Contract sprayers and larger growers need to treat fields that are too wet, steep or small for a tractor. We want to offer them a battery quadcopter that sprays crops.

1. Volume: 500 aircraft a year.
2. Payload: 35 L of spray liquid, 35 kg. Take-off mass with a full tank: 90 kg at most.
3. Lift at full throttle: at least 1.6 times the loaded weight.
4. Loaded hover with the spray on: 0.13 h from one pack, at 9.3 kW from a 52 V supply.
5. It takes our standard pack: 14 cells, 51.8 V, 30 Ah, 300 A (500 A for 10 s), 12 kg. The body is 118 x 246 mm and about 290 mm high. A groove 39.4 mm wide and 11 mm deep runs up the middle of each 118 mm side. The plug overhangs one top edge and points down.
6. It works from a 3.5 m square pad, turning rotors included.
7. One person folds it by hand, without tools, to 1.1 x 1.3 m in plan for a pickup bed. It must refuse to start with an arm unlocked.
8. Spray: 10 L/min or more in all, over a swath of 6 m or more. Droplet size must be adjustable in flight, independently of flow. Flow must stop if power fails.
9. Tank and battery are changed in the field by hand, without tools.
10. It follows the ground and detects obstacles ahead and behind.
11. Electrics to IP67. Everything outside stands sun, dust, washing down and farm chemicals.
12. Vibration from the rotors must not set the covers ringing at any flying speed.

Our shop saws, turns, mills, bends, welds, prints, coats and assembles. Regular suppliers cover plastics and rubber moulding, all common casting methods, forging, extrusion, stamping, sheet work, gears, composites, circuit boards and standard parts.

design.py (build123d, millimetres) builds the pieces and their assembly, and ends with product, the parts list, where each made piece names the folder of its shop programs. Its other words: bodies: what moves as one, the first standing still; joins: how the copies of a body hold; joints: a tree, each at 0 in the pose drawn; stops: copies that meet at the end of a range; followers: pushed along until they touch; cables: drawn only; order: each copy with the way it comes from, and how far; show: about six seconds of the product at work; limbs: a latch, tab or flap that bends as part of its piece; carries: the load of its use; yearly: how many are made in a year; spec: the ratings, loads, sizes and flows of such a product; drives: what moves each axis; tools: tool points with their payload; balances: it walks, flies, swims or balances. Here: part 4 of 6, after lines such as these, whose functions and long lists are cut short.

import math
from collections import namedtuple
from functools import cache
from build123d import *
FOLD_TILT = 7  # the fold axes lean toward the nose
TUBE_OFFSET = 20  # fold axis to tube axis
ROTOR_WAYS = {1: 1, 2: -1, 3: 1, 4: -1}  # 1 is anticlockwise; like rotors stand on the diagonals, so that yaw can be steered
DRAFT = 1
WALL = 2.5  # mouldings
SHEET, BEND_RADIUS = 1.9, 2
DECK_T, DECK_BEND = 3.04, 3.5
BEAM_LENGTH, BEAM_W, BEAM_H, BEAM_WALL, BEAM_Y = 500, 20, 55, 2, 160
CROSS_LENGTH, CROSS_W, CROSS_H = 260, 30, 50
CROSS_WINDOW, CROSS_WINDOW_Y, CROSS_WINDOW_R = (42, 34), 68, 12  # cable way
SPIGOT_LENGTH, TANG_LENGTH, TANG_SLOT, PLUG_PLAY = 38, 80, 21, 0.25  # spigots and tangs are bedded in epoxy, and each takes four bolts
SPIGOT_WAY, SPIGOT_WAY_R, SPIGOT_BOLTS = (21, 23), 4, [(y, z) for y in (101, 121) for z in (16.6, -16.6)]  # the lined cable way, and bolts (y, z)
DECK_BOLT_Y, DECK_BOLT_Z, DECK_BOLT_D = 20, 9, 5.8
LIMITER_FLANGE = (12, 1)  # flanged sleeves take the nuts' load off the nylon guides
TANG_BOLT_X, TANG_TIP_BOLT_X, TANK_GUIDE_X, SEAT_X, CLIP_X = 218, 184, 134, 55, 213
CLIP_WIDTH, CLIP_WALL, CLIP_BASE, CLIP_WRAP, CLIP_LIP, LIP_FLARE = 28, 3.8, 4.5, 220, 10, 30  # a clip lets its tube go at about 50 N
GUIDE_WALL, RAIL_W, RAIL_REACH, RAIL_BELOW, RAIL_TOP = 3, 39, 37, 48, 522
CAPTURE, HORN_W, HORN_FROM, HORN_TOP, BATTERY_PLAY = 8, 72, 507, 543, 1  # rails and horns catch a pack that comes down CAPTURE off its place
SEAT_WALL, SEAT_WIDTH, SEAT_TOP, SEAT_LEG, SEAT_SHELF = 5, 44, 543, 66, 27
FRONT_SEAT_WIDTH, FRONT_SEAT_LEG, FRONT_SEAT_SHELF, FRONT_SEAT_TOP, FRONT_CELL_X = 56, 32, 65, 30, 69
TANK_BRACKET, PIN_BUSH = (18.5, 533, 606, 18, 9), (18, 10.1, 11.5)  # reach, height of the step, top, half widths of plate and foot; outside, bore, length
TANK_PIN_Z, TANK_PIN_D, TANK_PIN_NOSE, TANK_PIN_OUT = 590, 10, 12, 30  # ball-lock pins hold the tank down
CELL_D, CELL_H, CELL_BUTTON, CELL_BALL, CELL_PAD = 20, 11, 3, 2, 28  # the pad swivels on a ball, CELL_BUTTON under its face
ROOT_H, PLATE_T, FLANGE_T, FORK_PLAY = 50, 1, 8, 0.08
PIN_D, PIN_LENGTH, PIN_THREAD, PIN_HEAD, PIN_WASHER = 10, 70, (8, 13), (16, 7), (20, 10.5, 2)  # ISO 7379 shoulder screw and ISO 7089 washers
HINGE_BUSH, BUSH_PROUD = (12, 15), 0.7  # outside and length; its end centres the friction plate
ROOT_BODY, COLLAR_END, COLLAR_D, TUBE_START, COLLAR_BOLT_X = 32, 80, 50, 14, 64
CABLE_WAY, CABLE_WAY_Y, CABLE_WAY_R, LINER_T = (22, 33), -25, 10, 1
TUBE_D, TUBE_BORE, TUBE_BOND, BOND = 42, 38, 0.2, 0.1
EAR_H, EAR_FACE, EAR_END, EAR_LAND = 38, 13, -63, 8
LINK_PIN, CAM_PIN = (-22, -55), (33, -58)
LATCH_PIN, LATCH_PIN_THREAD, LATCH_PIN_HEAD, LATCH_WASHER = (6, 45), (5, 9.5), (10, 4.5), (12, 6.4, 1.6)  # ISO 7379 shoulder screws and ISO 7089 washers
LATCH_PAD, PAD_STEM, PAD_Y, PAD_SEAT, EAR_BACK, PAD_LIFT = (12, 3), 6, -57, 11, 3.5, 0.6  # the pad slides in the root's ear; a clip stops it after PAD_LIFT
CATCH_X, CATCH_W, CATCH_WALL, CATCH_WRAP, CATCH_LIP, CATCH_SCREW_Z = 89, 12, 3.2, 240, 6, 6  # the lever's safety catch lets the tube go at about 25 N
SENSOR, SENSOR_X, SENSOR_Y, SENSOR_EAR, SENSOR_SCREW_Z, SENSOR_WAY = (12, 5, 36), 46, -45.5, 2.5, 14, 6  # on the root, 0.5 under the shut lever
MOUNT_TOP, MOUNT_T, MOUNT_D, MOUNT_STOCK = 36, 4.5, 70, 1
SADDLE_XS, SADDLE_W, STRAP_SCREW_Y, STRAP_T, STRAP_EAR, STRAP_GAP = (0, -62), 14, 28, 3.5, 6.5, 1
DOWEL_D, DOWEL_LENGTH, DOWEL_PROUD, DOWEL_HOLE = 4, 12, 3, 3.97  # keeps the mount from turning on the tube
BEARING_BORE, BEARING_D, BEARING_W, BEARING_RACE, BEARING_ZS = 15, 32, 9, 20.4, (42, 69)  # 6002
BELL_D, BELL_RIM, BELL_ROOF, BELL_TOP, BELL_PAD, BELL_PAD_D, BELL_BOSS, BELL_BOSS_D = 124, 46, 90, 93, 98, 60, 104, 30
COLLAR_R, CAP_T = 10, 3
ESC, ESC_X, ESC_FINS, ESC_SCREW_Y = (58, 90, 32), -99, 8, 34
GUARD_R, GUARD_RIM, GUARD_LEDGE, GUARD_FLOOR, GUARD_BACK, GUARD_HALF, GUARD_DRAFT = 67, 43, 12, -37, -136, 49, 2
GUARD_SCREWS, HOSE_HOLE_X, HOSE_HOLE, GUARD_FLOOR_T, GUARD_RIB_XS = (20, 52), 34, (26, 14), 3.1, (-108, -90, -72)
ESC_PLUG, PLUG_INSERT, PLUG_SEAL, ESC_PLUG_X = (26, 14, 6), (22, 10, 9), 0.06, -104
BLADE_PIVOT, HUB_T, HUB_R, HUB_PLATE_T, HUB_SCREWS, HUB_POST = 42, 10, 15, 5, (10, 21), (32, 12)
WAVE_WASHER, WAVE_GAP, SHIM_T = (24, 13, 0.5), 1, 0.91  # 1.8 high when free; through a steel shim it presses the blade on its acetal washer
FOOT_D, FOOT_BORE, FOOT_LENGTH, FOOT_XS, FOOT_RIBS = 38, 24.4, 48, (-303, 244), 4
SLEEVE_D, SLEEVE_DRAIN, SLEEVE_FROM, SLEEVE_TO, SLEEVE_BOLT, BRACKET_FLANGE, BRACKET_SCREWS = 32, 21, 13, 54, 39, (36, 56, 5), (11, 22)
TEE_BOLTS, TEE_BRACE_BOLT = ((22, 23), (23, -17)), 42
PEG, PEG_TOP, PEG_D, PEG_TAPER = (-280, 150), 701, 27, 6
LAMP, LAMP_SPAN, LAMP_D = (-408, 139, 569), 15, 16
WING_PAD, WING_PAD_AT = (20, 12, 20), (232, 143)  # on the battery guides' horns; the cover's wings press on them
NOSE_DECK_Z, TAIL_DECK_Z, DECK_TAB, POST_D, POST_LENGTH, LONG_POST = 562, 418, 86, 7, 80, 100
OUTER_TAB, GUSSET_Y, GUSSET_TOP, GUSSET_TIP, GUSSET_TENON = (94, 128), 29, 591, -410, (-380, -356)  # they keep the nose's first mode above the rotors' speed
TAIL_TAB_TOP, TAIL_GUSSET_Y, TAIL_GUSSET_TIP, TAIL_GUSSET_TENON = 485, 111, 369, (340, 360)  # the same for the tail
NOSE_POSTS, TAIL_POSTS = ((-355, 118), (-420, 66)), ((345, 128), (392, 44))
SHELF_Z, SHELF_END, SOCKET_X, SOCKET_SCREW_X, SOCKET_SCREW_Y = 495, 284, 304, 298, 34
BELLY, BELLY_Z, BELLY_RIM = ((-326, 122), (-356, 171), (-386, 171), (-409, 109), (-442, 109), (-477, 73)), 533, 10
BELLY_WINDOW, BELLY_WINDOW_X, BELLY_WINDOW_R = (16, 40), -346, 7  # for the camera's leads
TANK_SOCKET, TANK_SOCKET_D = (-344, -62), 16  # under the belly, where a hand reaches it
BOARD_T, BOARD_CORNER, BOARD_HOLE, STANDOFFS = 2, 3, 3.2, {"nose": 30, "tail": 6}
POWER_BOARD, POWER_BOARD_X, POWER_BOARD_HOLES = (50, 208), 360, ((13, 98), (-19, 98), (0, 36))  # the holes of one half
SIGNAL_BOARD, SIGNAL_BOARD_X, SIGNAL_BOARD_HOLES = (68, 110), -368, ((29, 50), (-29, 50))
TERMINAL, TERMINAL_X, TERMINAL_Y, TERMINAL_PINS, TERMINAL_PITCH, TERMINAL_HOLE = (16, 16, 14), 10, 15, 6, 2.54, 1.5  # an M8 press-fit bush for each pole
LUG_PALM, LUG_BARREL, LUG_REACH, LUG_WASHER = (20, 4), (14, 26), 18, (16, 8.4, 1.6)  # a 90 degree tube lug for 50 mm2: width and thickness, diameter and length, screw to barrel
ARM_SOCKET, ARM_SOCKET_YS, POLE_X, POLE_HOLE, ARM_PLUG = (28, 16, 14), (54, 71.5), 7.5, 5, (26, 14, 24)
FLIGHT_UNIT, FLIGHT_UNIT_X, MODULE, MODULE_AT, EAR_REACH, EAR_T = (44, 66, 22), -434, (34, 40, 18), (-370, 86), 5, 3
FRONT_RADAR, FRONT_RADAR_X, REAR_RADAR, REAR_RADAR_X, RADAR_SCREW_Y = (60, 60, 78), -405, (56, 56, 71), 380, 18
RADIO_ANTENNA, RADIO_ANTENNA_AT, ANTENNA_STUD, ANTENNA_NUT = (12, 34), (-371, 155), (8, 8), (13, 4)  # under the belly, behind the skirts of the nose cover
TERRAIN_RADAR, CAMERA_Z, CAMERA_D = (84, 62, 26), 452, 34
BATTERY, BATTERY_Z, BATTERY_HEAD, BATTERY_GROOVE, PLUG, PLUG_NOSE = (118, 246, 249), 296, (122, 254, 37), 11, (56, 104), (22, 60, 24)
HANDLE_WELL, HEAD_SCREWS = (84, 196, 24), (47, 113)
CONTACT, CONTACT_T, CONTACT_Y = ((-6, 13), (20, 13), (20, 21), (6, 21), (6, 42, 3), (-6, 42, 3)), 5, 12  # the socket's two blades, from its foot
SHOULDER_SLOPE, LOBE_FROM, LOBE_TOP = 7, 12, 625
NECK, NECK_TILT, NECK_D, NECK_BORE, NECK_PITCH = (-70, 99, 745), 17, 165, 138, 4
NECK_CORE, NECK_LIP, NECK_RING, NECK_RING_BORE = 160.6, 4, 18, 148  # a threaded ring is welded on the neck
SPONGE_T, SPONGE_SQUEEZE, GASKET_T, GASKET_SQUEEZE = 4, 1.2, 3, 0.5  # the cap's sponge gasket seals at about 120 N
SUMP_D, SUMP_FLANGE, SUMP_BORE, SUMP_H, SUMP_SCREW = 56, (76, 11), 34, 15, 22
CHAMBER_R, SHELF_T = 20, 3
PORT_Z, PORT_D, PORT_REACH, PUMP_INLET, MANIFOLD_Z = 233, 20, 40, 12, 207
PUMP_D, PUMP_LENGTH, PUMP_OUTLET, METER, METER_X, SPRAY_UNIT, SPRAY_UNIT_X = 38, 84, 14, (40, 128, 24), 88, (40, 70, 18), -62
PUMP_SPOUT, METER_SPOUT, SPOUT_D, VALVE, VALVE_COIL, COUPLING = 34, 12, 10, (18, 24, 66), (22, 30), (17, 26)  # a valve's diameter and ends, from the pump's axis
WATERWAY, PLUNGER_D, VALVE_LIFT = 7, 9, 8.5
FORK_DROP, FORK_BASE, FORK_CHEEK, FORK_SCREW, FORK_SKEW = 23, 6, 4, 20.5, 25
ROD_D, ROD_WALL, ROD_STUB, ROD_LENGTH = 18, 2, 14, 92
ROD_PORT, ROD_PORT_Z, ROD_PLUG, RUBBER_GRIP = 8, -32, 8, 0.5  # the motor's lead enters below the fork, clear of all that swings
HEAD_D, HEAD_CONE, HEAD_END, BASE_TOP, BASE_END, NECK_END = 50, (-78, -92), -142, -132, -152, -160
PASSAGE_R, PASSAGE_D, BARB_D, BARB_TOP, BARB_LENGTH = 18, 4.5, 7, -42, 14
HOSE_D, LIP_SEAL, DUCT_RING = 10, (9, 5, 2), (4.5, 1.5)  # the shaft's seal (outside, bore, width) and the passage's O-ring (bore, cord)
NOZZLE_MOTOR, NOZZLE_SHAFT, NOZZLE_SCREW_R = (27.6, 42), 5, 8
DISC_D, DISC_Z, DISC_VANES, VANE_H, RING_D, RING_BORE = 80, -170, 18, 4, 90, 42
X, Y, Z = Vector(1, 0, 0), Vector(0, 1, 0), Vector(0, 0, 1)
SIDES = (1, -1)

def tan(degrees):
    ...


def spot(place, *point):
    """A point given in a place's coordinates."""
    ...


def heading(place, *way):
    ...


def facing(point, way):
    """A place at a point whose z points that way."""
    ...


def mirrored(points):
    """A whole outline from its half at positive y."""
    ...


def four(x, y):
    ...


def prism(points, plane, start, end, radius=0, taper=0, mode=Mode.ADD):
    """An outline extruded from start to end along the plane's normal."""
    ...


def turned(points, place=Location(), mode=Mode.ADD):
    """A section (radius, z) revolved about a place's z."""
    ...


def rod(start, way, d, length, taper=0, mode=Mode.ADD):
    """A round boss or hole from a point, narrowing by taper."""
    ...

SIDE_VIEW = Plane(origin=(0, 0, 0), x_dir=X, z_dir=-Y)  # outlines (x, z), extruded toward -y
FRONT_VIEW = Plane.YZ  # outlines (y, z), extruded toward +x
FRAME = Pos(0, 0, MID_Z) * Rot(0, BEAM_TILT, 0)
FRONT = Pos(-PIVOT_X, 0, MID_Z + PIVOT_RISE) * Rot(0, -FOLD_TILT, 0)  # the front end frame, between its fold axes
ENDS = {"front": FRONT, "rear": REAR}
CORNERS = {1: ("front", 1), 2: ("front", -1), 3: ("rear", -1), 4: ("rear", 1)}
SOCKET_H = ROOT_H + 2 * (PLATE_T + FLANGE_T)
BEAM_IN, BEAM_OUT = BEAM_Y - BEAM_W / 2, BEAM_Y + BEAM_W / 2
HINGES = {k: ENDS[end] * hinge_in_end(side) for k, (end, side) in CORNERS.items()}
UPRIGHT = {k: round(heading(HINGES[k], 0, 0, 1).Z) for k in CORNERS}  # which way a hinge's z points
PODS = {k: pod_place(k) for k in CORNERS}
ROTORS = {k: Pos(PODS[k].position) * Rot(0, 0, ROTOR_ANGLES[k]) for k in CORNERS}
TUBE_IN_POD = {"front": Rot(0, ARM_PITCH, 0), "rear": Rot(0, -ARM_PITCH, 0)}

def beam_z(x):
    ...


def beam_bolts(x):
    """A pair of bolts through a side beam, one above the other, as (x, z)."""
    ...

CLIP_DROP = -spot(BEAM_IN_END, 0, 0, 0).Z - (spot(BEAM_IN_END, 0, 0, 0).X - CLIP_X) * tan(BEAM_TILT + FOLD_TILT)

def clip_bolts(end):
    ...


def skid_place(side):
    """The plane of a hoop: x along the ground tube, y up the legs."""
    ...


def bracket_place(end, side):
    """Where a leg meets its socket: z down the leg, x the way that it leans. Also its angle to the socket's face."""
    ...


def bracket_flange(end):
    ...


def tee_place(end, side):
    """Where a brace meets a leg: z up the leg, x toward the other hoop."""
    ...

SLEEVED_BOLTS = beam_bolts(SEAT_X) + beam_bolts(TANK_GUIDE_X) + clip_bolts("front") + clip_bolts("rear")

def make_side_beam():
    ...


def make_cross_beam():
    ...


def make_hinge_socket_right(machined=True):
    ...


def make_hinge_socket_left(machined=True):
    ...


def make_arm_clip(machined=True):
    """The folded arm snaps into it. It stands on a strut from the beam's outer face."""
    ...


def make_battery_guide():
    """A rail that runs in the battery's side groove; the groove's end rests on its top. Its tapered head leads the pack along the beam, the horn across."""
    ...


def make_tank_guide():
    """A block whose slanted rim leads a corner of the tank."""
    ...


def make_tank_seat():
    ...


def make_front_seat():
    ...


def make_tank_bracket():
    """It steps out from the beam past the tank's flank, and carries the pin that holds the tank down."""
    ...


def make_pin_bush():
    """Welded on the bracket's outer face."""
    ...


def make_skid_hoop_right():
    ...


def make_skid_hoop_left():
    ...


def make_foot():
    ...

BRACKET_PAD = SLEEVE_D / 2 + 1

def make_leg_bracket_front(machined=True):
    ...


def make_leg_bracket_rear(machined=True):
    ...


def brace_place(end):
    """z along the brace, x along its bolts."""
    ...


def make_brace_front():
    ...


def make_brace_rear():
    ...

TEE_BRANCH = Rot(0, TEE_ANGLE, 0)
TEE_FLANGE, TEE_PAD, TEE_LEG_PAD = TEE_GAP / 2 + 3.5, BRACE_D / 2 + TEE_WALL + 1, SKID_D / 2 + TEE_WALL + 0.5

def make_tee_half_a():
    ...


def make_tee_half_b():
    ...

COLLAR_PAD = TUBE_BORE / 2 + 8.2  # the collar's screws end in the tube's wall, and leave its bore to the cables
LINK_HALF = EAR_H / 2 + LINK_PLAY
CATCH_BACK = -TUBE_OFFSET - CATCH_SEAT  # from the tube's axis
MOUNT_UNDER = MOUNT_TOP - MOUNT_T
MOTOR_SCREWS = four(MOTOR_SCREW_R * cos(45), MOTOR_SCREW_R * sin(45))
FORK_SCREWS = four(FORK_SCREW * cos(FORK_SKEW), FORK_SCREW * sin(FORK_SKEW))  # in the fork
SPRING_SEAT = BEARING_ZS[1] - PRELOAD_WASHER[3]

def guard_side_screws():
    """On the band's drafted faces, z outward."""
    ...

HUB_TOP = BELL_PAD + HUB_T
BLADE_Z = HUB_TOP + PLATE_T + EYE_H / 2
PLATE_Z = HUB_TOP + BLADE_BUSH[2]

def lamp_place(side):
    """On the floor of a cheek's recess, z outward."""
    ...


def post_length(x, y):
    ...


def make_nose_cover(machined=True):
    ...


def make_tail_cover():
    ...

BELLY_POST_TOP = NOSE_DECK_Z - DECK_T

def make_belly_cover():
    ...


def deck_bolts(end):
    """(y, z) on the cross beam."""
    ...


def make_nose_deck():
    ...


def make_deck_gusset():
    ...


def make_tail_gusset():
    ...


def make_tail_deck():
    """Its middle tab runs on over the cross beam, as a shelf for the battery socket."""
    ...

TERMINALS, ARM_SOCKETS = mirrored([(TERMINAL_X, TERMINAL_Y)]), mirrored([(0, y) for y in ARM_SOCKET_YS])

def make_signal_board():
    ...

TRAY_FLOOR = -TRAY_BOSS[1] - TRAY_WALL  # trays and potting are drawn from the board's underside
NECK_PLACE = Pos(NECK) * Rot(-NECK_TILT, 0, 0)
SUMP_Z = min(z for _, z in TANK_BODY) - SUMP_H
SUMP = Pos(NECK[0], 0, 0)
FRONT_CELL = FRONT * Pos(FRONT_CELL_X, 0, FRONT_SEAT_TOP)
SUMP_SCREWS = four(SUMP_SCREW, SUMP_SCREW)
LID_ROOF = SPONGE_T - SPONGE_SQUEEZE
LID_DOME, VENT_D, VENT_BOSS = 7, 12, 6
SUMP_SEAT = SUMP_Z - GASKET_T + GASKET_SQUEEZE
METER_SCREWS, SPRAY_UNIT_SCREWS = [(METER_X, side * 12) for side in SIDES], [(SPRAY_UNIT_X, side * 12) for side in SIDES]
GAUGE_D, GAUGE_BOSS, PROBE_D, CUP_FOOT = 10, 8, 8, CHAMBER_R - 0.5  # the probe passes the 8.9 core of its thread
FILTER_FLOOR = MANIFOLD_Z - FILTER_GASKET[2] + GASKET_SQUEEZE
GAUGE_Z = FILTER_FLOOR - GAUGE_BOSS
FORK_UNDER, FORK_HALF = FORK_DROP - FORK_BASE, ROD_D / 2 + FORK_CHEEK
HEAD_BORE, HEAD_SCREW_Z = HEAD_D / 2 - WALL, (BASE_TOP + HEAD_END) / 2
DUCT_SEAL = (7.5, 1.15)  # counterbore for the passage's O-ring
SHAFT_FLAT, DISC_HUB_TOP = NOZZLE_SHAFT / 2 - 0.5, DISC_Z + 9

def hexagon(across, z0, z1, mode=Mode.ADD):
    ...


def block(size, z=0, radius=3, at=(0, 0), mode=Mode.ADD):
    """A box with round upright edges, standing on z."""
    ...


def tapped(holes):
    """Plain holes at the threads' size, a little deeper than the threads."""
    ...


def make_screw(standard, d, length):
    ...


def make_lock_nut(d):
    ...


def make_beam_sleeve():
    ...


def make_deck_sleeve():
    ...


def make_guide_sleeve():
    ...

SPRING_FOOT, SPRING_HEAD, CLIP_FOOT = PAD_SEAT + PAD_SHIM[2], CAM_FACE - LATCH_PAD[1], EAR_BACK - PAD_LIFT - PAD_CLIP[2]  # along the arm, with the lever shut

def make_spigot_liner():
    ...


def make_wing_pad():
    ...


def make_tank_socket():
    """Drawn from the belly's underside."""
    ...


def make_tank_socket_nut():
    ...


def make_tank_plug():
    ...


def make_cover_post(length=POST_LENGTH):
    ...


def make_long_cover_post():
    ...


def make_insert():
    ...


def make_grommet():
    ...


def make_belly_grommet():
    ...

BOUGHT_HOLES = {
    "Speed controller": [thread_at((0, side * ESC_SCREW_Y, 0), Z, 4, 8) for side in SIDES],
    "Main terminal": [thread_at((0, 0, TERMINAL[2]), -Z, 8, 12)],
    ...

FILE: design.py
def make_controller_plug():
    """Its seal is tight in the socket; the latch is left out"""
    with BuildPart() as plug:
        block(ESC_PLUG, -ESC_PLUG[2], 5)
        block((PLUG_INSERT[0] + PLUG_SEAL, PLUG_INSERT[1] + PLUG_SEAL, PLUG_INSERT[2]), 0, 2)
    return plug.part


def make_lock_sensor():
    """Its face looks toward -y, at the shut lever."""
    with BuildPart() as sensor:
        block((SENSOR[0], SENSOR_EAR, SENSOR[2]), -SENSOR[2] / 2, 0.5, (0, -SENSOR_EAR / 2))
        block((*SENSOR[:2], SENSOR[2] / 2), -SENSOR[2] / 4, 1, (0, -SENSOR[1] / 2))
        for way in SIDES:
            rod((0, 0, way * SENSOR_SCREW_Z), -Y, 3.2, SENSOR_EAR, mode=Mode.SUBTRACT)
    return sensor.part


def make_load_cell():
    centre = CELL_H - CELL_BUTTON
    with BuildPart() as cell:
        turned([(0, 0), (CELL_D / 2, 0), (CELL_D / 2, centre - 2.5), (3.5, centre - 1.2), (0, centre - 1.2)])
        with Locations((0, 0, centre)):
            Sphere(CELL_BALL)
        tapped(BOUGHT_HOLES["Load cell"])
    return cell.part


def make_load_pad():
    """Drawn about its ball's centre."""
    with BuildPart() as pad:
        turned([(0, 0), (3.5, 0), (CELL_PAD / 2, CELL_BUTTON - 1.5), (CELL_PAD / 2, CELL_BUTTON, 1), (0, CELL_BUTTON)])
        Sphere(CELL_BALL, mode=Mode.SUBTRACT)
    return pad.part


HEAD_Z = BATTERY_Z + BATTERY[2]
SOCKET_TOP = HEAD_Z - 1


def make_battery():
    """Drawn about the floor point under its middle."""
    top, plug_x = HEAD_Z + BATTERY_HEAD[2], BATTERY_HEAD[0] / 2 + PLUG[0] / 2 - 3
    with BuildPart() as pack:
        block(BATTERY, BATTERY_Z, 7)
        block(BATTERY_HEAD, HEAD_Z, 12)
        chamfer(pack.faces().sort_by(Axis.Z)[-1].edges(), 4)
        block((BATTERY_HEAD[0] + 2, BATTERY_HEAD[1] + 2, 1.5), HEAD_Z + 12, 12, mode=Mode.SUBTRACT)  # the lid's seam
        block((BATTERY_HEAD[0] - 2, BATTERY_HEAD[1] - 2, 1.5), HEAD_Z + 12, 11)
        block(HANDLE_WELL, top - HANDLE_WELL[2], 8, (-10, 0), Mode.SUBTRACT)
        block((PLUG[0] + 6, PLUG[1], BATTERY_HEAD[2] - 5), HEAD_Z, 14, (plug_x - 3, 0))
        block(PLUG_NOSE, HEAD_Z - PLUG_NOSE[2], 5, (SOCKET_X - TANG_BOLT_X, 0))
        block((34, 56, 6), top - 5, 5, (plug_x, 0))  # catch
        block((18, 76, 3), top - 1.5, 4, (45, 0), Mode.SUBTRACT)  # power button and charge lights
        for side in SIDES:
            block((RAIL_W + 0.4, 2 * BATTERY_GROOVE, RAIL_TOP - BATTERY_Z), BATTERY_Z, 0, (0, side * BATTERY[1] / 2), Mode.SUBTRACT)
            block((RAIL_W + 0.4, 3, HEAD_Z - RAIL_TOP), RAIL_TOP, 0, (0, side * BATTERY[1] / 2), Mode.SUBTRACT)
            block((30, 20, 4), top, 5, (12, side * (HANDLE_WELL[1] / 2 + 10)))
            block((14, CONTACT_T, 18), HEAD_Z - PLUG_NOSE[2], 0, (SOCKET_X - TANG_BOLT_X, side * CONTACT_Y), Mode.SUBTRACT)  # jaws for the socket's blades
        block((22, HANDLE_WELL[1] + 10, 7), top - 5, 3, (12, 0))  # handle
        for x, y in four(*HEAD_SCREWS):
            rod((x, y, top), -Z, 9, 4, mode=Mode.SUBTRACT)
            rod((x, y, top - 4), Z, 7, 2.5, 20)
        for x, y in four(BATTERY[0] / 2 - 17, BATTERY[1] / 2 - 17):
            block((30, 30, 5), BATTERY_Z - 5, 6, (x, y))  # bumpers
        with BuildSketch(Plane.XY.offset(BATTERY_Z + 12)):
            with GridLocations(BATTERY[0], 22, 2, 10):
                Rectangle(3, 3)
        extrude(amount=BATTERY[2] - 24, mode=Mode.SUBTRACT)
    return pack.part


def make_battery_socket():
    high = SOCKET_TOP - SHELF_Z
    with BuildPart() as socket:
        block((40, 90, high), 0, 8)
        block((PLUG_NOSE[0] + 2.4, PLUG_NOSE[1] + 2.4, PLUG_NOSE[2]), high - PLUG_NOSE[2], 6, mode=Mode.SUBTRACT)
        chamfer(socket.faces().sort_by(Axis.Z)[-1].inner_wires()[0].edges(), 2)
        tapped(BOUGHT_HOLES["Battery socket"])
        for side in SIDES:
            prism(CONTACT, SIDE_VIEW, side * CONTACT_Y - CONTACT_T / 2, side * CONTACT_Y + CONTACT_T / 2, mode=Mode.SUBTRACT)
    return socket.part


def make_socket_contact():
    with BuildPart() as contact:
        prism(CONTACT, SIDE_VIEW, -CONTACT_T / 2, CONTACT_T / 2)
    return contact.part

def sealed_module(size):
    """A sealed case with a ribbed lid and an ear at each end."""
    with BuildPart() as unit:
        block(size, 0, 4)
        block((12, size[1] + 4 * EAR_REACH, EAR_T), 0, 4)
        with BuildSketch(Plane.XY.offset(size[2])):
            with GridLocations(1, 6, 1, int(size[1] / 6) - 1):
                Rectangle(size[0] - 10, 2)
        extrude(amount=-1.5, mode=Mode.SUBTRACT)
        for side in SIDES:
            rod((0, side * (size[1] / 2 + EAR_REACH), 0), Z, 3.4, EAR_T, mode=Mode.SUBTRACT)
    return unit.part


def radar(name, size, way):
    with BuildPart() as unit:
        block(size, -size[2], 6)
        prism([(-size[1] / 2 + 7, -size[2] + 6), (size[1] / 2 - 7, -size[2] + 6), (size[1] / 2 - 7, -32), (-size[1] / 2 + 7, -32)], FRONT_VIEW, way * size[0] / 2, way * (size[0] / 2 + 0.8), radius=3)
        tapped(BOUGHT_HOLES[name])
    return unit.part


def make_terrain_radar():
    with BuildPart() as unit:
        block((TERRAIN_RADAR[0] - 18, *TERRAIN_RADAR[1:]), -TERRAIN_RADAR[2], 8, (-20, 0))
        chamfer(unit.faces().sort_by(Axis.Z)[0].edges(), 4)
        block((26, TERRAIN_RADAR[1], EAR_T), -EAR_T, 6, (15, 0))
        for side in SIDES:
            rod((20, side * 18, 0), -Z, 4.5, EAR_T, mode=Mode.SUBTRACT)
    return unit.part


GIMBAL_DROP = BELLY_POST_TOP - FRONT_RADAR[2] - CAMERA_Z


def make_camera_gimbal():
    with BuildPart() as yoke:
        block((54, 54, EAR_T), GIMBAL_DROP - EAR_T, 5)
        prism([(-12, GIMBAL_DROP - EAR_T), (-12, -12, 11), (12, -12, 11), (12, GIMBAL_DROP - EAR_T)], SIDE_VIEW, -27, 27)
        block((30, CAMERA_D + 1, GIMBAL_DROP + 20), -20 - EAR_T, 0, mode=Mode.SUBTRACT)
        rod((0, -23, 0), Y, 6.1, 46, mode=Mode.SUBTRACT)
        for side in SIDES:
            rod((side * 22, 0, GIMBAL_DROP), -Z, 3.4, EAR_T, mode=Mode.SUBTRACT)
    return yoke.part


def make_camera():
    with BuildPart() as camera:
        rod((0, -CAMERA_D / 2, 0), Y, CAMERA_D, CAMERA_D)
        rod((0, -22.9, 0), Y, 6, 45.8)
        turned([(0, 0), (10, 0), (10, 21), (8, 21), (7, 19.5), (0, 20)], facing((0, 0, 0), -X))
    return camera.part


def make_lamp():
    with BuildPart() as lamp:
        with BuildSketch():
            SlotCenterToCenter(2 * LAMP_SPAN, LAMP_D + 7)
        extrude(amount=7, taper=10)
        for side in SIDES:
            rod((side * LAMP_SPAN, 0, 0), -Z, LAMP_D, 12)
            rod((side * LAMP_SPAN, 0, 7), -Z, LAMP_D - 2, 3, 50, Mode.SUBTRACT)
        tapped(BOUGHT_HOLES["Lamp"])
    return lamp.part


ANTENNA_H = 40


def make_antenna():
    with BuildPart() as antenna:
        r = PEG_D / 2 - WALL - BOND
        turned([(0, -ANTENNA_H), (r + ANTENNA_H * tan(PEG_TAPER), -ANTENNA_H), (r, 0, 2), (0, 0)])
    return antenna.part


def make_strainer():
    with BuildPart() as basket:
        r = NECK_BORE / 2 - 0.3
        turned([(0, -46), (r - 16, -46), (r - 1, -8), (r, -4), (r, 0), (r + 4.8, 0), (r + 4.8, 1.5), (r - 1.5, 1.5), (r - 2, -8), (r - 16.6, -45), (0, -45)])
        with BuildSketch(Plane.XY.offset(-46)):
            with GridLocations(12, 1, 7, 1):
                SlotOverall(56, 3, rotation=90)
        extrude(amount=1, mode=Mode.SUBTRACT)
    return basket.part


def make_cap_vent():
    with BuildPart() as vent:
        hexagon(17, 0, 3)
        rod((0, 0, 3), Z, 16, 3, 20)
        rod((0, 0, 0), -Z, 12, 6)
    return vent.part


def make_outlet_filter():
    with BuildPart() as mesh:
        r, high = CHAMBER_R - 1.5, SUMP_Z - FILTER_FLOOR - 0.1
        turned([(r - 0.6, 0), (r, 0), (r, high), (r - 0.6, high)])
        with BuildSketch(Plane.XZ):
            with Locations((0, PORT_Z - FILTER_FLOOR)), GridLocations(4, 1, 5, 1):
                Rectangle(2, 18)
        extrude(amount=SUMP_BORE, both=True, mode=Mode.SUBTRACT)
    return mesh.part


def make_level_gauge():
    with BuildPart() as gauge:
        hexagon(17, -4, 0)
        turned([(0, 0), (GAUGE_D / 2, 0), (GAUGE_D / 2, GAUGE_BOSS), (3, GAUGE_BOSS + 1), (3, 70), (PROBE_D / 2, 71), (PROBE_D / 2, 110), (0, 111)])
    return gauge.part


def make_pump():
    """Drawn along y from its flange; its spout points toward +x."""
    axis = facing((0, 0, 0), Y)
    with BuildPart() as pump:
        turned([(0, -PUMP_INLET), (PORT_D / 2, -PUMP_INLET), (PORT_D / 2, 0), (PUMP_D / 2, 0), (PUMP_D / 2, 26), (PUMP_D / 2 - 2, 27), (PUMP_D / 2 - 2, PUMP_LENGTH - 14),
                (PUMP_D / 2 - 1, PUMP_LENGTH - 13), (PUMP_D / 2 - 1, PUMP_LENGTH, 2), (0, PUMP_LENGTH)], axis)
        rod((0, PUMP_OUTLET, 0), X, SPOUT_D, PUMP_SPOUT)
        rod((0, -PUMP_INLET, 0), Y, 13, PUMP_INLET + PUMP_OUTLET + 4, mode=Mode.SUBTRACT)
        rod((0, PUMP_OUTLET, 0), X, WATERWAY, PUMP_SPOUT, mode=Mode.SUBTRACT)
    return pump.part


VALVE_X = (VALVE[1] + VALVE[2]) / 2


def make_spray_valve():
    """Pushed on the pump's spout and the meter's; its coil points along +y. A spring holds it shut without power."""
    with BuildPart() as valve:
        rod((VALVE[1], 0, 0), X, VALVE[0], VALVE[2] - VALVE[1])
        turned([(0, 0), (7, 0), (7, 10), (VALVE_COIL[0] / 2, 10, 1), (VALVE_COIL[0] / 2, 10 + VALVE_COIL[1], 2), (0, 10 + VALVE_COIL[1])], facing((VALVE_X, 0, 0), Y))
        rod((VALVE[1], 0, 0), X, WATERWAY, VALVE[2] - VALVE[1], mode=Mode.SUBTRACT)
        rod((PUMP_SPOUT, 0, 0), -X, SPOUT_D, PUMP_SPOUT, mode=Mode.SUBTRACT)
        rod((METER_X - METER[0] / 2 - METER_SPOUT, 0, 0), X, SPOUT_D, METER_SPOUT, mode=Mode.SUBTRACT)
        rod((VALVE_X, -PLUNGER_D / 2, 0), Y, PLUNGER_D + 0.06, 2 * PLUNGER_D + VALVE_LIFT, mode=Mode.SUBTRACT)
    return valve.part


def make_valve_plunger():
    with BuildPart() as plunger:
        rod((VALVE_X, -PLUNGER_D / 2, 0), Y, PLUNGER_D, 2 * PLUNGER_D)
    return plunger.part


COUPLING_X = METER_X + METER[0] / 2 + 2


def make_hose_coupling():
    with BuildPart() as coupling:
        turned([(SPOUT_D / 2, 0), (COUPLING[0] / 2, 0, 1), (COUPLING[0] / 2, 14, 1), (HOSE_D / 2 + 1.5, 15), (HOSE_D / 2 + 1.5, COUPLING[1]), (WATERWAY / 2, COUPLING[1]),
                (WATERWAY / 2, METER_SPOUT - 2), (SPOUT_D / 2, METER_SPOUT - 2)], facing((COUPLING_X, 0, 0), X))
    return coupling.part


METER_PORT_Z = PORT_Z - SUMP_SEAT + SHELF_T


def make_flow_meter():
    with BuildPart() as meter:
        block(METER, -METER[2], 5)
        for side in SIDES:
            at = (-METER[0] / 2 - METER_SPOUT, side * (PORT_REACH + PUMP_OUTLET), METER_PORT_Z)
            rod(at, X, SPOUT_D, METER[0] + 2 * METER_SPOUT)
            rod(at, X, WATERWAY, METER[0] + 2 * METER_SPOUT, mode=Mode.SUBTRACT)
        tapped(BOUGHT_HOLES["Flow meter"])
    return meter.part


def make_spray_controller():
    with BuildPart() as unit:
        block(SPRAY_UNIT, -SPRAY_UNIT[2], 5)
        tapped(BOUGHT_HOLES["Spray controller"])
    return unit.part


def make_nozzle_motor():
    with BuildPart() as motor:
        turned([(NOZZLE_SHAFT / 2 + 0.03, 0), (NOZZLE_MOTOR[0] / 2, 0), (NOZZLE_MOTOR[0] / 2, NOZZLE_MOTOR[1], 2), (0, NOZZLE_MOTOR[1]), (0, 24.1), (NOZZLE_SHAFT / 2 + 0.03, 24.1)])
        tapped(BOUGHT_HOLES["Nozzle motor"])
    return motor.part


def make_nozzle_motor_shaft():
    with BuildPart() as shaft:
        rod((0, 0, DISC_Z - BASE_TOP), Z, NOZZLE_SHAFT, BASE_TOP - DISC_Z + 24)
        block((2, NOZZLE_SHAFT, DISC_HUB_TOP - DISC_Z + 1), DISC_Z - BASE_TOP, 0, (SHAFT_FLAT + 1, 0), Mode.SUBTRACT)
        tapped(BOUGHT_HOLES["Nozzle motor shaft"])
    return shaft.part


def make_knob():
    with BuildPart() as knob:
        rod((0, 0, 0), Z, 10, 7)
        with BuildSketch(Plane.XY.offset(7)):
            Circle(11)
            with PolarLocations(13, 6):
                Circle(4, mode=Mode.SUBTRACT)
        extrude(amount=7)
        rod((0, 0, 0), Z, 5, 14, mode=Mode.SUBTRACT)
    return knob.part


def make_tank_pin():
    """Drawn from its bracket's inner face, z outward. Its cord, and the balls that lock it behind the bracket, are left out"""
    r, seat = TANK_PIN_D / 2, DECK_T + PIN_BUSH[2]
    with BuildPart() as pin:
        turned([(0, -TANK_PIN_NOSE), (r - 1, -TANK_PIN_NOSE), (r, 1 - TANK_PIN_NOSE), (r, seat), (9, seat), (9, seat + 14, 2), (0, seat + 14)])
    return pin.part


def make_clinch_nut():
    with BuildPart() as nut:
        turned([(1.5, -0.9), (2.1, -0.9), (2.1, 0), (3.15, 0), (3.15, 1.5), (1.5, 1.5)])
    return nut.part


# ======== Where every copy stands, and on which body
Copy = namedtuple("Copy", "name body place unit")  # unit: the sub-assembly that it is built into
COPIES = {}


def put(piece, body, unit, *places):
    for place in places:
        row = COPIES.setdefault(piece, [])
        row.append(Copy(f"{piece}-{len(row) + 1}", body, place, unit))


def bolt(screw, nut, body, unit, head, way, grip):
    """A bolt whose head bears at a point, passing that way through grip, with its lock nut."""
    put(screw, body, unit, facing(head, -Vector(way)))
    put(nut, body, unit, facing(Vector(head) + Vector(way) * grip, way))


OVER = Rot(180, 0, 0)
HANDS, TURNS = {1: "right", -1: "left"}, {1: "anticlockwise", -1: "clockwise"}
ON_BALL = Pos(0, 0, CELL_H - CELL_BUTTON)

for end, frame in ENDS.items():
    put("Cross beam", "frame", end, frame)
    put("Hinge socket right", "frame", end, frame)
    put("Hinge socket left", "frame", end, frame)
    for side in SIDES:
        put("Grommet", "frame", end, frame * Plane(origin=(-CROSS_W / 2 + BEAM_WALL, side * CROSS_WINDOW_Y, 0), x_dir=Y, z_dir=-X).location)
        put("Spigot liner", "frame", end, frame * Plane(origin=(0, side * (CROSS_LENGTH / 2 - SPIGOT_LENGTH), 0), x_dir=X, z_dir=Y * side).location)
        for y, z in SPIGOT_BOLTS:
            tab = (y, z) in deck_bolts(end)
            bolt("Spigot bolt", "Spigot nut", "frame", f"{end} tabs" if tab else end, spot(frame, CROSS_W / 2, side * y, z), heading(frame, -1, 0, 0), CROSS_W + DECK_T * tab)
        put("Deck sleeve", "frame", end, frame * facing((-CROSS_W / 2, side * DECK_BOLT_Y, DECK_BOLT_Z), -X))
        seat = SEAT_WALL * (end == "front")
        bolt(f"{end.title()} deck bolt", "Deck nut", "frame", end, spot(frame, CROSS_W / 2 + seat, side * DECK_BOLT_Y, DECK_BOLT_Z), heading(frame, -1, 0, 0), CROSS_W + DECK_T + seat)

for side in SIDES:
    about = Rot(0, 0, 90 - 90 * side)
    put("Side beam", "frame", "frame", FRAME * Pos(0, side * BEAM_Y, 0))
    put("Beam sleeve", "frame", "frame", *(facing((x, side * BEAM_Y + BEAM_W / 2, z), Y) for x, z in SLEEVED_BOLTS))
    put("Battery guide", "frame", "frame", Pos(TANG_BOLT_X, side * BEAM_IN, beam_z(TANG_BOLT_X)) * about)
    put("Wing pad", "frame", "frame", Pos(WING_PAD_AT[0], side * BEAM_IN, HORN_TOP) * Rot(side * DRAFT, 0, 0) * Pos(0, side * (WING_PAD_AT[1] - BEAM_IN), 0))
    put("Tank seat", "frame", f"seat {side}", seat := Pos(SEAT_X, side * BEAM_IN, SEAT_TOP) * about)
    put("Load cell", "frame", f"seat {side}", seat * Pos(0, BEAM_W / 2, 0))
    put("Load pad", "frame", f"seat {side}", seat * Pos(0, BEAM_W / 2, 0) * ON_BALL)
    put("Cell screw", "frame", f"seat {side}", seat * Pos(0, BEAM_W / 2, -SEAT_WALL) * OVER)
    for x, way in ((-TANG_BOLT_X, 1), (TANK_GUIDE_X, -1)):
        put("Tank guide", "frame", "frame", Plane(origin=(x, side * BEAM_IN, beam_z(x)), x_dir=X * way, z_dir=Z * way * side).location)
    for x, z in beam_bolts(-TANG_BOLT_X) + beam_bolts(TANK_GUIDE_X) + beam_bolts(TANG_BOLT_X):
        put("Guide sleeve", "frame", "frame", facing((x, side * BEAM_IN, z), -Y * side))
        bolt("Beam bolt", "Beam nut", "frame", "frame", (x, side * BEAM_OUT, z), -Y * side, BEAM_W + GUIDE_WALL + LIMITER_FLANGE[1])
    pin_seat = facing((SEAT_X, side * (BEAM_OUT + TANK_BRACKET[0]), TANK_PIN_Z), Y * side)
    put("Tank bracket", "frame", f"tank bracket {side}", Pos(SEAT_X, side * BEAM_OUT, 0) * about)
    put("Pin bush", "frame", f"tank bracket {side}", pin_seat * Pos(0, 0, DECK_T))
    put("Tank pin", f"{HANDS[side]} tank pin", "tank pins", pin_seat)
    for x, z in beam_bolts(SEAT_X):
        bolt("Beam bolt", "Beam nut", "frame", "frame", (x, side * (BEAM_OUT + DECK_T), z), -Y * side, BEAM_W + SEAT_WALL + DECK_T)
    for x, z in beam_bolts(-TANG_TIP_BOLT_X) + beam_bolts(TANG_TIP_BOLT_X):
        bolt("Tang bolt", "Beam nut", "frame", "frame", (x, side * BEAM_OUT, z), -Y * side, BEAM_W)
    for end, frame in ENDS.items():
        put("Arm clip", "frame", "frame", frame * Pos(CLIP_X, side * BEAM_OUT, -CLIP_DROP) * about * Rot(0, 0, -DRAFT))
        for x, z in clip_bolts(end):
            bolt("Beam bolt", "Beam nut", "frame", "frame", (x, side * (BEAM_OUT + CLIP_BASE), z), -Y * side, BEAM_W + CLIP_BASE)
put("Front seat", "frame", "front seat", FRONT * Pos(CROSS_W / 2, 0, FRONT_SEAT_TOP))
put("Load cell", "frame", "front seat", FRONT_CELL)
put("Load pad", "frame", "front seat", FRONT_CELL * ON_BALL * Rot(0, FOLD_TILT + SHOULDER_SLOPE, 0))
put("Cell screw", "frame", "front seat", FRONT_CELL * Pos(0, 0, -SEAT_WALL) * OVER)

for side, hand in HANDS.items():
    unit = f"{hand} skid"
    put(f"Skid hoop {hand}", "frame", unit, skid_place(side))
    put("Foot", "frame", unit, *(skid_place(side) * Pos(x, 0, 0) * Rot(0, 90, 0) for x in FOOT_XS))
    for end in ENDS:
        bracket, tee = bracket_place(end, side)[0], tee_place(end, side)
        put(f"Leg bracket {end}", "frame", unit, bracket)
        bolt("Leg bolt", "Leg nut", "frame", unit, spot(bracket, BRACKET_PAD, 0, SLEEVE_BOLT), heading(bracket, -1, 0, 0), 2 * BRACKET_PAD)
        put("Bracket screw", "frame", "gear", *(bracket * bracket_flange(end) * Pos(x, y, BRACKET_FLANGE[2]) for x, y in four(*BRACKET_SCREWS)))
        put("Tee half A", "frame", "gear", tee)
        put("Tee half B", "frame", "gear", tee)
        for x, z in TEE_BOLTS:
            bolt("Tee bolt", "Tee nut", "frame", "gear", spot(tee, x, TEE_FLANGE, z), heading(tee, 0, -1, 0), 2 * TEE_FLANGE)
        bolt("Brace bolt", "Tee nut", "frame", "gear", spot(tee * TEE_BRANCH, 0, TEE_PAD, TEE_BRACE_BOLT), heading(tee, 0, -1, 0), 2 * TEE_PAD)
        bolt("Shin bolt", "Tee nut", "frame", "gear", spot(tee, 0, TEE_LEG_PAD, 0), heading(tee, 0, -1, 0), 2 * TEE_LEG_PAD)
for end in ENDS:
    put(f"Brace {end}", "frame", "gear", brace_place(end))

put("Nose deck", "frame", "nose", Location())
put("Deck gusset", "frame", "nose", *(Pos(0, side * GUSSET_Y, 0) for side in SIDES))
put("Belly cover", "frame", "nose", Location())
put("Belly grommet", "frame", "nose", Pos(BELLY_WINDOW_X, 0, BELLY_Z))
TANK_OUTLET = Pos(*TANK_SOCKET, BELLY_Z)
for piece in ("Tank socket", "Tank socket nut", "Tank plug"):
    put(piece, "frame", "nose", TANK_OUTLET)
for x, y in mirrored([RADIO_ANTENNA_AT]):
    put("Radio antenna", "frame", "nose", Pos(x, y, BELLY_Z))
    put("Antenna nut", "frame", "nose", Pos(x, y, BELLY_Z + WALL))
put("Nose cover", "frame", "nose cover", Location())
put("Tail deck", "frame", "tail", Location())
put("Tail gusset", "frame", "tail", *(Pos(0, side * TAIL_GUSSET_Y, 0) for side in SIDES))
put("Tail cover", "frame", "tail cover", Location())
for unit, posts, top, under in (("nose", NOSE_POSTS, NOSE_DECK_Z, DECK_T + WALL), ("tail", TAIL_POSTS, TAIL_DECK_Z, DECK_T)):
    for x, y in mirrored(posts):
        put("Cover post" if post_length(x, y) == POST_LENGTH else "Long cover post", "frame", f"{unit} cover", Pos(x, y, top))
        put("Post screw", "frame", unit, Pos(x, y, top - under) * OVER)
        put("Cover insert", "frame", f"{unit} cover", Pos(x, y, top + post_length(x, y)) * OVER)
SIGNAL_TOP, POWER_TOP = (top - DECK_T + STANDOFFS[unit] - TRAY_FLOOR + BOARD_T for unit, top in (("nose", NOSE_DECK_Z), ("tail", TAIL_DECK_Z)))
for kind, unit, x0, holes, top, z in (("Signal", "nose", SIGNAL_BOARD_X, SIGNAL_BOARD_HOLES, NOSE_DECK_Z, SIGNAL_TOP), ("Power", "tail", POWER_BOARD_X, POWER_BOARD_HOLES, TAIL_DECK_Z, POWER_TOP)):
    for piece in ("tray", "board", "potting"):
        put(f"{kind} {piece}", "frame", unit, Pos(x0, 0, z - BOARD_T))
    for x, y in mirrored(holes):
        put(f"{unit.title()} standoff", "frame", unit, Pos(x0 + x, y, top - DECK_T))
        put("Board screw", "frame", unit, Pos(x0 + x, y, z))
POWER = Pos(POWER_BOARD_X, 0, POWER_TOP)
put("Terminal shroud", "frame", "tail", POWER)
put("Main boot", "frame", "tail", POWER)
for x, y in TERMINALS:
    put("Main terminal", "frame", "tail", POWER * Pos(x, y, 0))
    put("Main lug", "frame", "tail", POWER * Pos(x, y, TERMINAL[2]))
    put("Terminal washer", "frame", "tail", POWER * Pos(x, y, TERMINAL[2] + LUG_PALM[1]))
    put("Terminal screw", "frame", "tail", POWER * Pos(x, y, TERMINAL[2] + LUG_PALM[1] + LUG_WASHER[2]))
for x, y in ARM_SOCKETS:
    put("Arm socket", "frame", "tail", POWER * Pos(x, y, 0))
    put("Arm plug", "frame", "tail", POWER * Pos(x, y, ARM_SOCKET[2]))
for piece, x, y, size in (("Flight controller", FLIGHT_UNIT_X, 0, FLIGHT_UNIT), ("Radio module", MODULE_AT[0], MODULE_AT[1], MODULE), ("Satellite receiver", MODULE_AT[0], -MODULE_AT[1], MODULE)):
    put(piece, "frame", "nose", Pos(x, y, NOSE_DECK_Z))
    for side in SIDES:
        ear = y + side * (size[1] / 2 + EAR_REACH)
        put("Module screw", "frame", "nose", Pos(x, ear, NOSE_DECK_Z + EAR_T))
        put("Clinch nut", "frame", "nose", Pos(x, ear, NOSE_DECK_Z - DECK_T) * OVER)
for piece, unit, x, top in (("Front radar", "nose", FRONT_RADAR_X, NOSE_DECK_Z), ("Rear radar", "tail", REAR_RADAR_X, TAIL_DECK_Z)):
    put(piece, "frame", unit, Pos(x, 0, top - DECK_T))
    put("Radar screw", "frame", unit, *(Pos(x, side * RADAR_SCREW_Y, top) for side in SIDES))
CAMERA = Pos(FRONT_RADAR_X, 0, CAMERA_Z)
put("Camera gimbal", "frame", "nose", CAMERA)
put("Camera", "camera", "nose", CAMERA)
put("Gimbal screw", "frame", "nose", *(CAMERA * Pos(side * 22, 0, GIMBAL_DROP - EAR_T) * OVER for side in SIDES))
put("Terrain radar", "frame", "tail", terrain := Pos(REAR_RADAR_X, 0, TAIL_DECK_Z - DECK_T - REAR_RADAR[2]))
put("Terrain screw", "frame", "tail", *(terrain * Pos(20, side * 18, -EAR_T) * OVER for side in SIDES))
put("Battery socket", "frame", "tail", Pos(SOCKET_X, 0, SHELF_Z))
for side in SIDES:
    put("Socket contact", "frame", "tail", Pos(SOCKET_X, side * CONTACT_Y, SHELF_Z))
    put("Socket screw", "frame", "tail", Pos(SOCKET_SCREW_X, side * SOCKET_SCREW_Y, SHELF_Z - DECK_T) * OVER)
    put("Lamp", "frame", "nose cover", lamp_place(side))
    put("Lamp screw", "frame", "nose cover", lamp_place(side) * Pos(0, 0, -WALL) * OVER)
    put("Antenna", "frame", "nose cover", Pos(PEG[0], side * PEG[1], PEG_TOP - WALL))

RODS = {k: PODS[k] * Pos(0, 0, GUARD_FLOOR - FORK_DROP) * Rot(0, 0, -CORNERS[k][1] * FORK_SKEW) for k in (3, 4)}
HEADS = {k: RODS[k] * Rot(0, 0, 90 + 90 * CORNERS[k][1]) for k in RODS}  # hose and knob face away from the leg when the arm is folded

for k, (end, side) in CORNERS.items():
    hinge, pod, rotor, arm, down = HINGES[k], PODS[k], ROTORS[k], f"arm {k}", heading(HINGES[k], 0, 0, -UPRIGHT[k])
    tube = pod * TUBE_IN_POD[end]
    put("Arm root", arm, arm, hinge)
    put("Root liner", arm, arm, hinge * Plane(origin=(0, CABLE_WAY_Y, 0), x_dir=Y, z_dir=X).location)
    pad = hinge * Plane(origin=(0, PAD_Y, 0), x_dir=Y, z_dir=X).location
    for piece, along in (("Latch pad", 0), ("Latch spring", SPRING_FOOT), ("Pad shim", PAD_SEAT), ("Pad clip", CLIP_FOOT)):
        put(piece, arm, arm, pad * Pos(0, 0, along))
    put("Lock sensor", arm, arm, hinge * Pos(SENSOR_X, SENSOR_Y, 0))
    put(f"Arm tube {HANDS[side]}", arm, arm, hinge * Pos(0, -TUBE_OFFSET, 0) * Rot(90 - 90 * UPRIGHT[k], 0, 0))
    put("Latch link", f"link {k}", f"latch {k}", hinge * Pos(*LINK_PIN, 0))
    put("Latch lever", f"lever {k}", f"latch {k}", hinge * Pos(*CAM_PIN, 0))
    put("Lever catch", f"lever {k}", f"latch {k}", catch := hinge * Pos(CATCH_X, -TUBE_OFFSET, 0))
    for way in SIDES:
        put("Hinge bush", arm, arm, hinge * facing((0, 0, way * (ROOT_H / 2 + BUSH_PROUD)), Z * way))
        put("Friction plate", arm, arm, hinge * facing((0, 0, way * ROOT_H / 2), Z * way))
        put("Hinge washer", "frame", arm, hinge * facing((0, 0, way * SOCKET_H / 2), Z * way))
        put("Collar screw", arm, arm, hinge * facing((COLLAR_BOLT_X, -TUBE_OFFSET, way * COLLAR_PAD), Z * way))
        put("Sensor screw", arm, arm, hinge * facing((SENSOR_X, SENSOR_Y - SENSOR_EAR, way * SENSOR_SCREW_Z), -Y))
        put("Catch screw", f"lever {k}", f"latch {k}", catch * facing((0, CATCH_WALL - CATCH_BACK, way * CATCH_SCREW_Z), Y))
    bolt("Hinge bolt", "Hinge nut", "frame", arm, hinge.position - down * (SOCKET_H / 2 + PIN_WASHER[2]), down, SOCKET_H + 2 * PIN_WASHER[2])
    for name, pin, body, unit in (("Link", LINK_PIN, "frame", end), ("Cam", CAM_PIN, f"lever {k}", f"latch {k}")):
        cheek = LINK_HALF + SHEET
        for way in SIDES:
            put("Latch bush", body, unit, hinge * facing((*pin, way * EAR_H / 2), Z * way))
            put("Latch washer", f"link {k}", f"{name} {k}", hinge * facing((*pin, way * cheek), Z * way))
        bolt(f"{name} bolt", f"{name} nut", f"link {k}", f"{name} {k}", spot(hinge, *pin, 0) - down * (cheek + LATCH_WASHER[2]), down, 2 * (cheek + LATCH_WASHER[2]))

    motor, spins = f"motor {k}", f"rotor {k}"
    put(f"Motor mount {end}", arm, motor, pod)
    put("Mount dowel", arm, motor, tube * Pos(SADDLE_XS[1], 0, TUBE_D / 2 - DOWEL_PROUD))
    for x in SADDLE_XS:
        if k in RODS and x == SADDLE_XS[0]:
            put("Nozzle strap", arm, arm, pod)
        else:
            put("Mount strap", arm, arm, tube * Pos(x, 0, 0))
        put("Strap screw", arm, arm, *(tube * Pos(x, way * STRAP_SCREW_Y, -STRAP_GAP / 2 - STRAP_EAR) * OVER for way in SIDES))
    put("Stator carrier", arm, motor, pod)
    put("Stator", arm, motor, pod)
    put("Motor screw", arm, motor, *(pod * Pos(x, y, MOUNT_UNDER) * OVER for x, y in MOTOR_SCREWS))
    put("Speed controller", arm, motor, pod * Pos(ESC_X, 0, MOUNT_TOP))
    put("Controller plug", arm, motor, pod * Pos(ESC_PLUG_X, 0, MOUNT_TOP))
    put("Controller screw", arm, motor, *(pod * Pos(ESC_X, way * ESC_SCREW_Y, MOUNT_UNDER) * OVER for way in SIDES))
    put("Bearing outer ring", arm, motor, *(pod * Pos(0, 0, z) for z in BEARING_ZS))
    put("Preload washer", arm, motor, pod * Pos(0, 0, SPRING_SEAT))
    put("Bearing inner ring", spins, motor, *(pod * Pos(0, 0, z) for z in BEARING_ZS))
    put("Bearing spacer", spins, motor, pod * Pos(0, 0, BEARING_ZS[0] + BEARING_W))
    for piece in ("Motor shaft", "Motor bell", "Magnet ring"):
        put(piece, spins, motor, rotor)
    put("Shaft cap", spins, motor, rotor * Pos(0, 0, BELL_BOSS), rotor * Pos(0, 0, BEARING_ZS[0]) * OVER)
    put("Shaft screw", spins, motor, rotor * Pos(0, 0, BELL_BOSS + CAP_T), rotor * Pos(0, 0, BEARING_ZS[0] - CAP_T) * OVER)
    put("Pod guard", arm, f"guard {k}", pod)
    put("Guard screw", arm, arm, *(pod * Pos(x, y, GUARD_LEDGE) * OVER for x, y in four(*GUARD_SCREWS)), *(pod * place for place in guard_side_screws()))

    propeller = f"propeller {k}"
    put("Blade hub", spins, propeller, rotor)
    put("Hub plate", spins, propeller, rotor * Pos(0, 0, PLATE_Z))
    put("Hub screw", spins, propeller, *(rotor * Pos(x, y, PLATE_Z + HUB_PLATE_T) for x, y in four(*HUB_SCREWS)))
    for letter, angle in (("a", 0), ("b", 180)):
        pivot = rotor * Rot(0, 0, angle) * Pos(BLADE_PIVOT, 0, 0)
        for piece in ("Blade", "Blade core"):
            put(f"{piece} {TURNS[ROTOR_WAYS[k]]}", f"blade {k}{letter}", propeller, pivot * Pos(0, 0, BLADE_Z))
        put("Blade bush", spins, propeller, pivot * Pos(0, 0, HUB_TOP))
        put("Blade washer", spins, propeller, pivot * Pos(0, 0, HUB_TOP))
        put("Blade shim", spins, propeller, pivot * Pos(0, 0, PLATE_Z - WAVE_GAP - SHIM_T))
        put("Wave washer", spins, propeller, pivot * Pos(0, 0, PLATE_Z - WAVE_GAP))
        put("Blade bolt", spins, propeller, pivot * Pos(0, 0, PLATE_Z + HUB_PLATE_T))

    if k in RODS:
        fork, head, stem, nozzle = RODS[k], HEADS[k], f"spray rod {k}", f"nozzle {k}"
        put("Spray fork", arm, f"guard {k}", fork)
        put("Fork screw", arm, f"guard {k}", *(fork * Pos(x, y, FORK_UNDER) * OVER for x, y in FORK_SCREWS))
        bolt("Rod bolt", "Knob", arm, arm, spot(head, 0, -FORK_HALF, 0), heading(head, 0, 1, 0), 2 * FORK_HALF)
        put("Spray rod", stem, nozzle, fork)
        put("Rod plug", stem, nozzle, fork * Pos(0, 0, ROD_STUB))
        put("Cable bush", stem, nozzle, fork * facing((ROD_D / 2, 0, ROD_PORT_Z), X))
        for piece in ("Nozzle housing", "Nozzle base"):
            put(piece, stem, nozzle, head)
        put("Nozzle motor", stem, nozzle, head * Pos(0, 0, BASE_TOP))
        put("Shaft seal", stem, nozzle, head * Pos(0, 0, BASE_TOP))
        put("Hose clip", stem, nozzle, head * Pos(0, PASSAGE_R, BARB_TOP))
        put("Passage seal", stem, nozzle, head * Pos(0, PASSAGE_R, BASE_TOP - DUCT_SEAL[1] / 2))
        for way in SIDES:
            put("Nozzle motor screw", stem, nozzle, head * Pos(way * NOZZLE_SCREW_R, 0, BASE_TOP - 8) * OVER)
            put("Housing screw", stem, nozzle, facing(spot(head, way * HEAD_D / 2, 0, HEAD_SCREW_Z), heading(head, way, 0, 0)))
        put("Nozzle motor shaft", f"disc {k}", nozzle, head * Pos(0, 0, BASE_TOP))
        put("Spray disc", f"disc {k}", nozzle, head)
        put("Disc ring", f"disc {k}", nozzle, head)
        put("Disc screw", f"disc {k}", nozzle, head * Pos(0, 0, DISC_Z - 2) * OVER)

put("Tank", "tank", "tank", Location())
put("Filler ring", "tank", "tank", NECK_PLACE)
put("Sump ring", "tank", "tank", SUMP * Pos(0, 0, SUMP_Z))
for x, y in SUMP_SCREWS:
    put("Sump insert", "tank", "tank", SUMP * Pos(x, y, SUMP_Z) * OVER)
    put("Sump screw", "tank", "tank", SUMP * Pos(x, y, SUMP_SEAT - SHELF_T) * OVER)
put("Strainer", "tank", "tank", NECK_PLACE * Pos(0, 0, -NECK_RING))
put("Tank cap", "cap", "cap", NECK_PLACE)
put("Cap gasket", "cap", "cap", NECK_PLACE * Pos(0, 0, -SPONGE_SQUEEZE))
put("Cap vent", "cap", "cap", NECK_PLACE * Pos(0, 0, LID_ROOF + 3 + LID_DOME))
put("Outlet manifold", "tank", "outlet", SUMP)
put("Sump gasket", "tank", "outlet", SUMP * Pos(0, 0, SUMP_SEAT))
put("Filter cap", "tank", "filter", SUMP)
put("Filter gasket", "tank", "filter", SUMP * Pos(0, 0, FILTER_FLOOR))
put("Outlet filter", "tank", "filter", SUMP * Pos(0, 0, FILTER_FLOOR))
put("Level gauge", "tank", "filter", SUMP * Pos(0, 0, GAUGE_Z))
put("Flow meter", "tank", "outlet", SUMP * Pos(METER_X, 0, SUMP_SEAT - SHELF_T))
put("Spray controller", "tank", "outlet", SUMP * Pos(SPRAY_UNIT_X - 10, 0, SUMP_SEAT - SHELF_T))
put("Shelf screw", "tank", "outlet", *(SUMP * Pos(x, y, SUMP_SEAT) for x, y in METER_SCREWS + SPRAY_UNIT_SCREWS))
PUMPS = {k: SUMP * Pos(0, CORNERS[k][1] * PORT_REACH, PORT_Z) * Rot(90 - 90 * CORNERS[k][1], 0, 0) for k in RODS}
LINES = {k: pump * Pos(0, PUMP_OUTLET, 0) for k, pump in PUMPS.items()}  # x along the liquid's way from a pump to its hose
for k, line in LINES.items():
    put("Pump", "tank", "outlet", PUMPS[k])
    put("Spray valve", "tank", f"line {k}", line)
    put("Valve plunger", f"valve {k}", f"line {k}", line)
    put("Hose coupling", "tank", f"line {k}", line)
put("Battery", "battery", "battery", Pos(TANG_BOLT_X, 0, 0))

# Every screw without a lock nut has a nylon locking patch, which the standard's name leaves out
SCREWS = {
    "Spigot bolt": ("ISO7380", 5, 40), "Front deck bolt": ("ISO7380", 5, 45), "Rear deck bolt": ("ISO7380", 5, 40), "Beam bolt": ("ISO7380", 5, 35),
    "Cell screw": ("ISO7380", 4, 10), "Leg bolt": ("ISO7380", 5, 45), "Bracket screw": ("ISO4762", 5, 12), "Tee bolt": ("ISO7380", 4, 16), "Brace bolt": ("ISO7380", 4, 35), "Shin bolt": ("ISO7380", 4, 40),
    "Post screw": ("ISO7380", 4, 12), "Board screw": ("ISO7380", 3, 12), "Module screw": ("ISO7380", 3, 8), "Radar screw": ("ISO7380", 4, 10),
    "Gimbal screw": ("ISO7380", 3, 8), "Terrain screw": ("ISO7380", 4, 10), "Socket screw": ("ISO7380", 5, 10), "Lamp screw": ("ISO7380", 3, 6), "Sensor screw": ("ISO7380", 3, 8),
    "Collar screw": ("ISO7380", 5, 8), "Catch screw": ("ISO7380", 3, 8), "Terminal screw": ("ISO7380", 8, 16), "Strap screw": ("ISO4762", 4, 16),
    "Motor screw": ("ISO4762", 5, 12), "Controller screw": ("ISO7380", 4, 12), "Shaft screw": ("ISO7380", 6, 12), "Guard screw": ("ISO7380", 4, 10), "Hub screw": ("ISO7380", 5, 40),
    "Blade bolt": ("ISO7380", 8, 30), "Fork screw": ("ISO4762", 4, 12), "Rod bolt": ("ISO7380", 5, 35), "Nozzle motor screw": ("ISO4762", 3, 12), "Housing screw": ("ISO7380", 3, 8),
    "Disc screw": ("ISO7380", 3, 8), "Shelf screw": ("ISO7380", 4, 10), "Sump screw": ("ISO7380", 4, 12), "Tang bolt": ("ISO7380", 5, 30),
}
NUTS = {"Spigot nut": 5, "Deck nut": 5, "Beam nut": 5, "Leg nut": 5, "Tee nut": 4, "Hinge nut": 8, "Link nut": 5, "Cam nut": 5}


def copies(piece, shape=None):
    """All copies of a piece in their places; screws and nuts come from their tables."""
    if shape is None:
        shape = make_screw(*SCREWS[piece]) if piece in SCREWS else make_lock_nut(NUTS[piece])
    return [copy.place * shape for copy in COPIES[piece]]


if __name__ == "__main__":
    assembly = Compound(children=[
        *copies("Cross beam", make_cross_beam()),  # Cross beam
        *copies("Hinge socket right", make_hinge_socket_right()),  # Hinge socket right
        *copies("Hinge socket left", make_hinge_socket_left()),  # Hinge socket left
        *copies("Grommet", make_grommet()),  # Grommet
        *copies("Spigot liner", make_spigot_liner()),  # Spigot liner
        *copies("Spigot bolt"),  # Spigot bolt
        *copies("Spigot nut"),  # Spigot nut
        *copies("Deck sleeve", make_deck_sleeve()),  # Deck sleeve
        *copies("Front deck bolt"),  # Front deck bolt
        *copies("Deck nut"),  # Deck nut
        *copies("Rear deck bolt"),  # Rear deck bolt
        *copies("Side beam", make_side_beam()),  # Side beam
        *copies("Beam sleeve", make_beam_sleeve()),  # Beam sleeve
        *copies("Battery guide", make_battery_guide()),  # Battery guide
        *copies("Wing pad", make_wing_pad()),  # Wing pad
        *copies("Tank seat", make_tank_seat()),  # Tank seat
        *copies("Tank bracket", make_tank_bracket()),  # Tank bracket
        *copies("Pin bush", make_pin_bush()),  # Pin bush
        *copies("Tank pin", make_tank_pin()),  # Tank pin
        *copies("Load cell", make_load_cell()),  # Load cell
        *copies("Load pad", make_load_pad()),  # Load pad
        *copies("Cell screw"),  # Cell screw
        *copies("Tank guide", make_tank_guide()),  # Tank guide
        *copies("Beam bolt"),  # Beam bolt
        *copies("Tang bolt"),  # Tang bolt
        *copies("Guide sleeve", make_guide_sleeve()),  # Guide sleeve
        *copies("Beam nut"),  # Beam nut
        *copies("Arm clip", make_arm_clip()),  # Arm clip
        *copies("Front seat", make_front_seat()),  # Front seat
        *copies("Skid hoop right", make_skid_hoop_right()),  # Skid hoop right
        *copies("Foot", make_foot()),  # Foot
        *copies("Leg bracket front", make_leg_bracket_front()),  # Leg bracket front
        *copies("Leg bolt"),  # Leg bolt
        *copies("Leg nut"),  # Leg nut
        *copies("Bracket screw"),  # Bracket screw
        *copies("Tee half A", make_tee_half_a()),  # Tee half A
        *copies("Tee half B", make_tee_half_b()),  # Tee half B
        *copies("Tee bolt"),  # Tee bolt
        *copies("Tee nut"),  # Tee nut
        *copies("Brace bolt"),  # Brace bolt
        *copies("Shin bolt"),  # Shin bolt
        *copies("Leg bracket rear", make_leg_bracket_rear()),  # Leg bracket rear
        *copies("Skid hoop left", make_skid_hoop_left()),  # Skid hoop left
        *copies("Brace front", make_brace_front()),  # Brace front
        *copies("Brace rear", make_brace_rear()),  # Brace rear
        *copies("Nose deck", make_nose_deck()),  # Nose deck
        *copies("Deck gusset", make_deck_gusset()),  # Deck gusset
        *copies("Belly cover", make_belly_cover()),  # Belly cover
        *copies("Belly grommet", make_belly_grommet()),  # Belly grommet
        *copies("Tank socket", make_tank_socket()),  # Tank socket
        *copies("Tank socket nut", make_tank_socket_nut()),  # Tank socket nut
        *copies("Tank plug", make_tank_plug()),  # Tank plug
        *copies("Nose cover", make_nose_cover()),  # Nose cover
        *copies("Tail deck", make_tail_deck()),  # Tail deck
        *copies("Tail gusset", make_tail_gusset()),  # Tail gusset
        *copies("Tail cover", make_tail_cover()),  # Tail cover
        *copies("Cover post", make_cover_post()),  # Cover post
        *copies("Post screw"),  # Post screw
        *copies("Cover insert", make_insert()),  # Cover insert
        *copies("Long cover post", make_long_cover_post()),  # Long cover post
        *copies("Signal board", make_signal_board()),  # Signal board
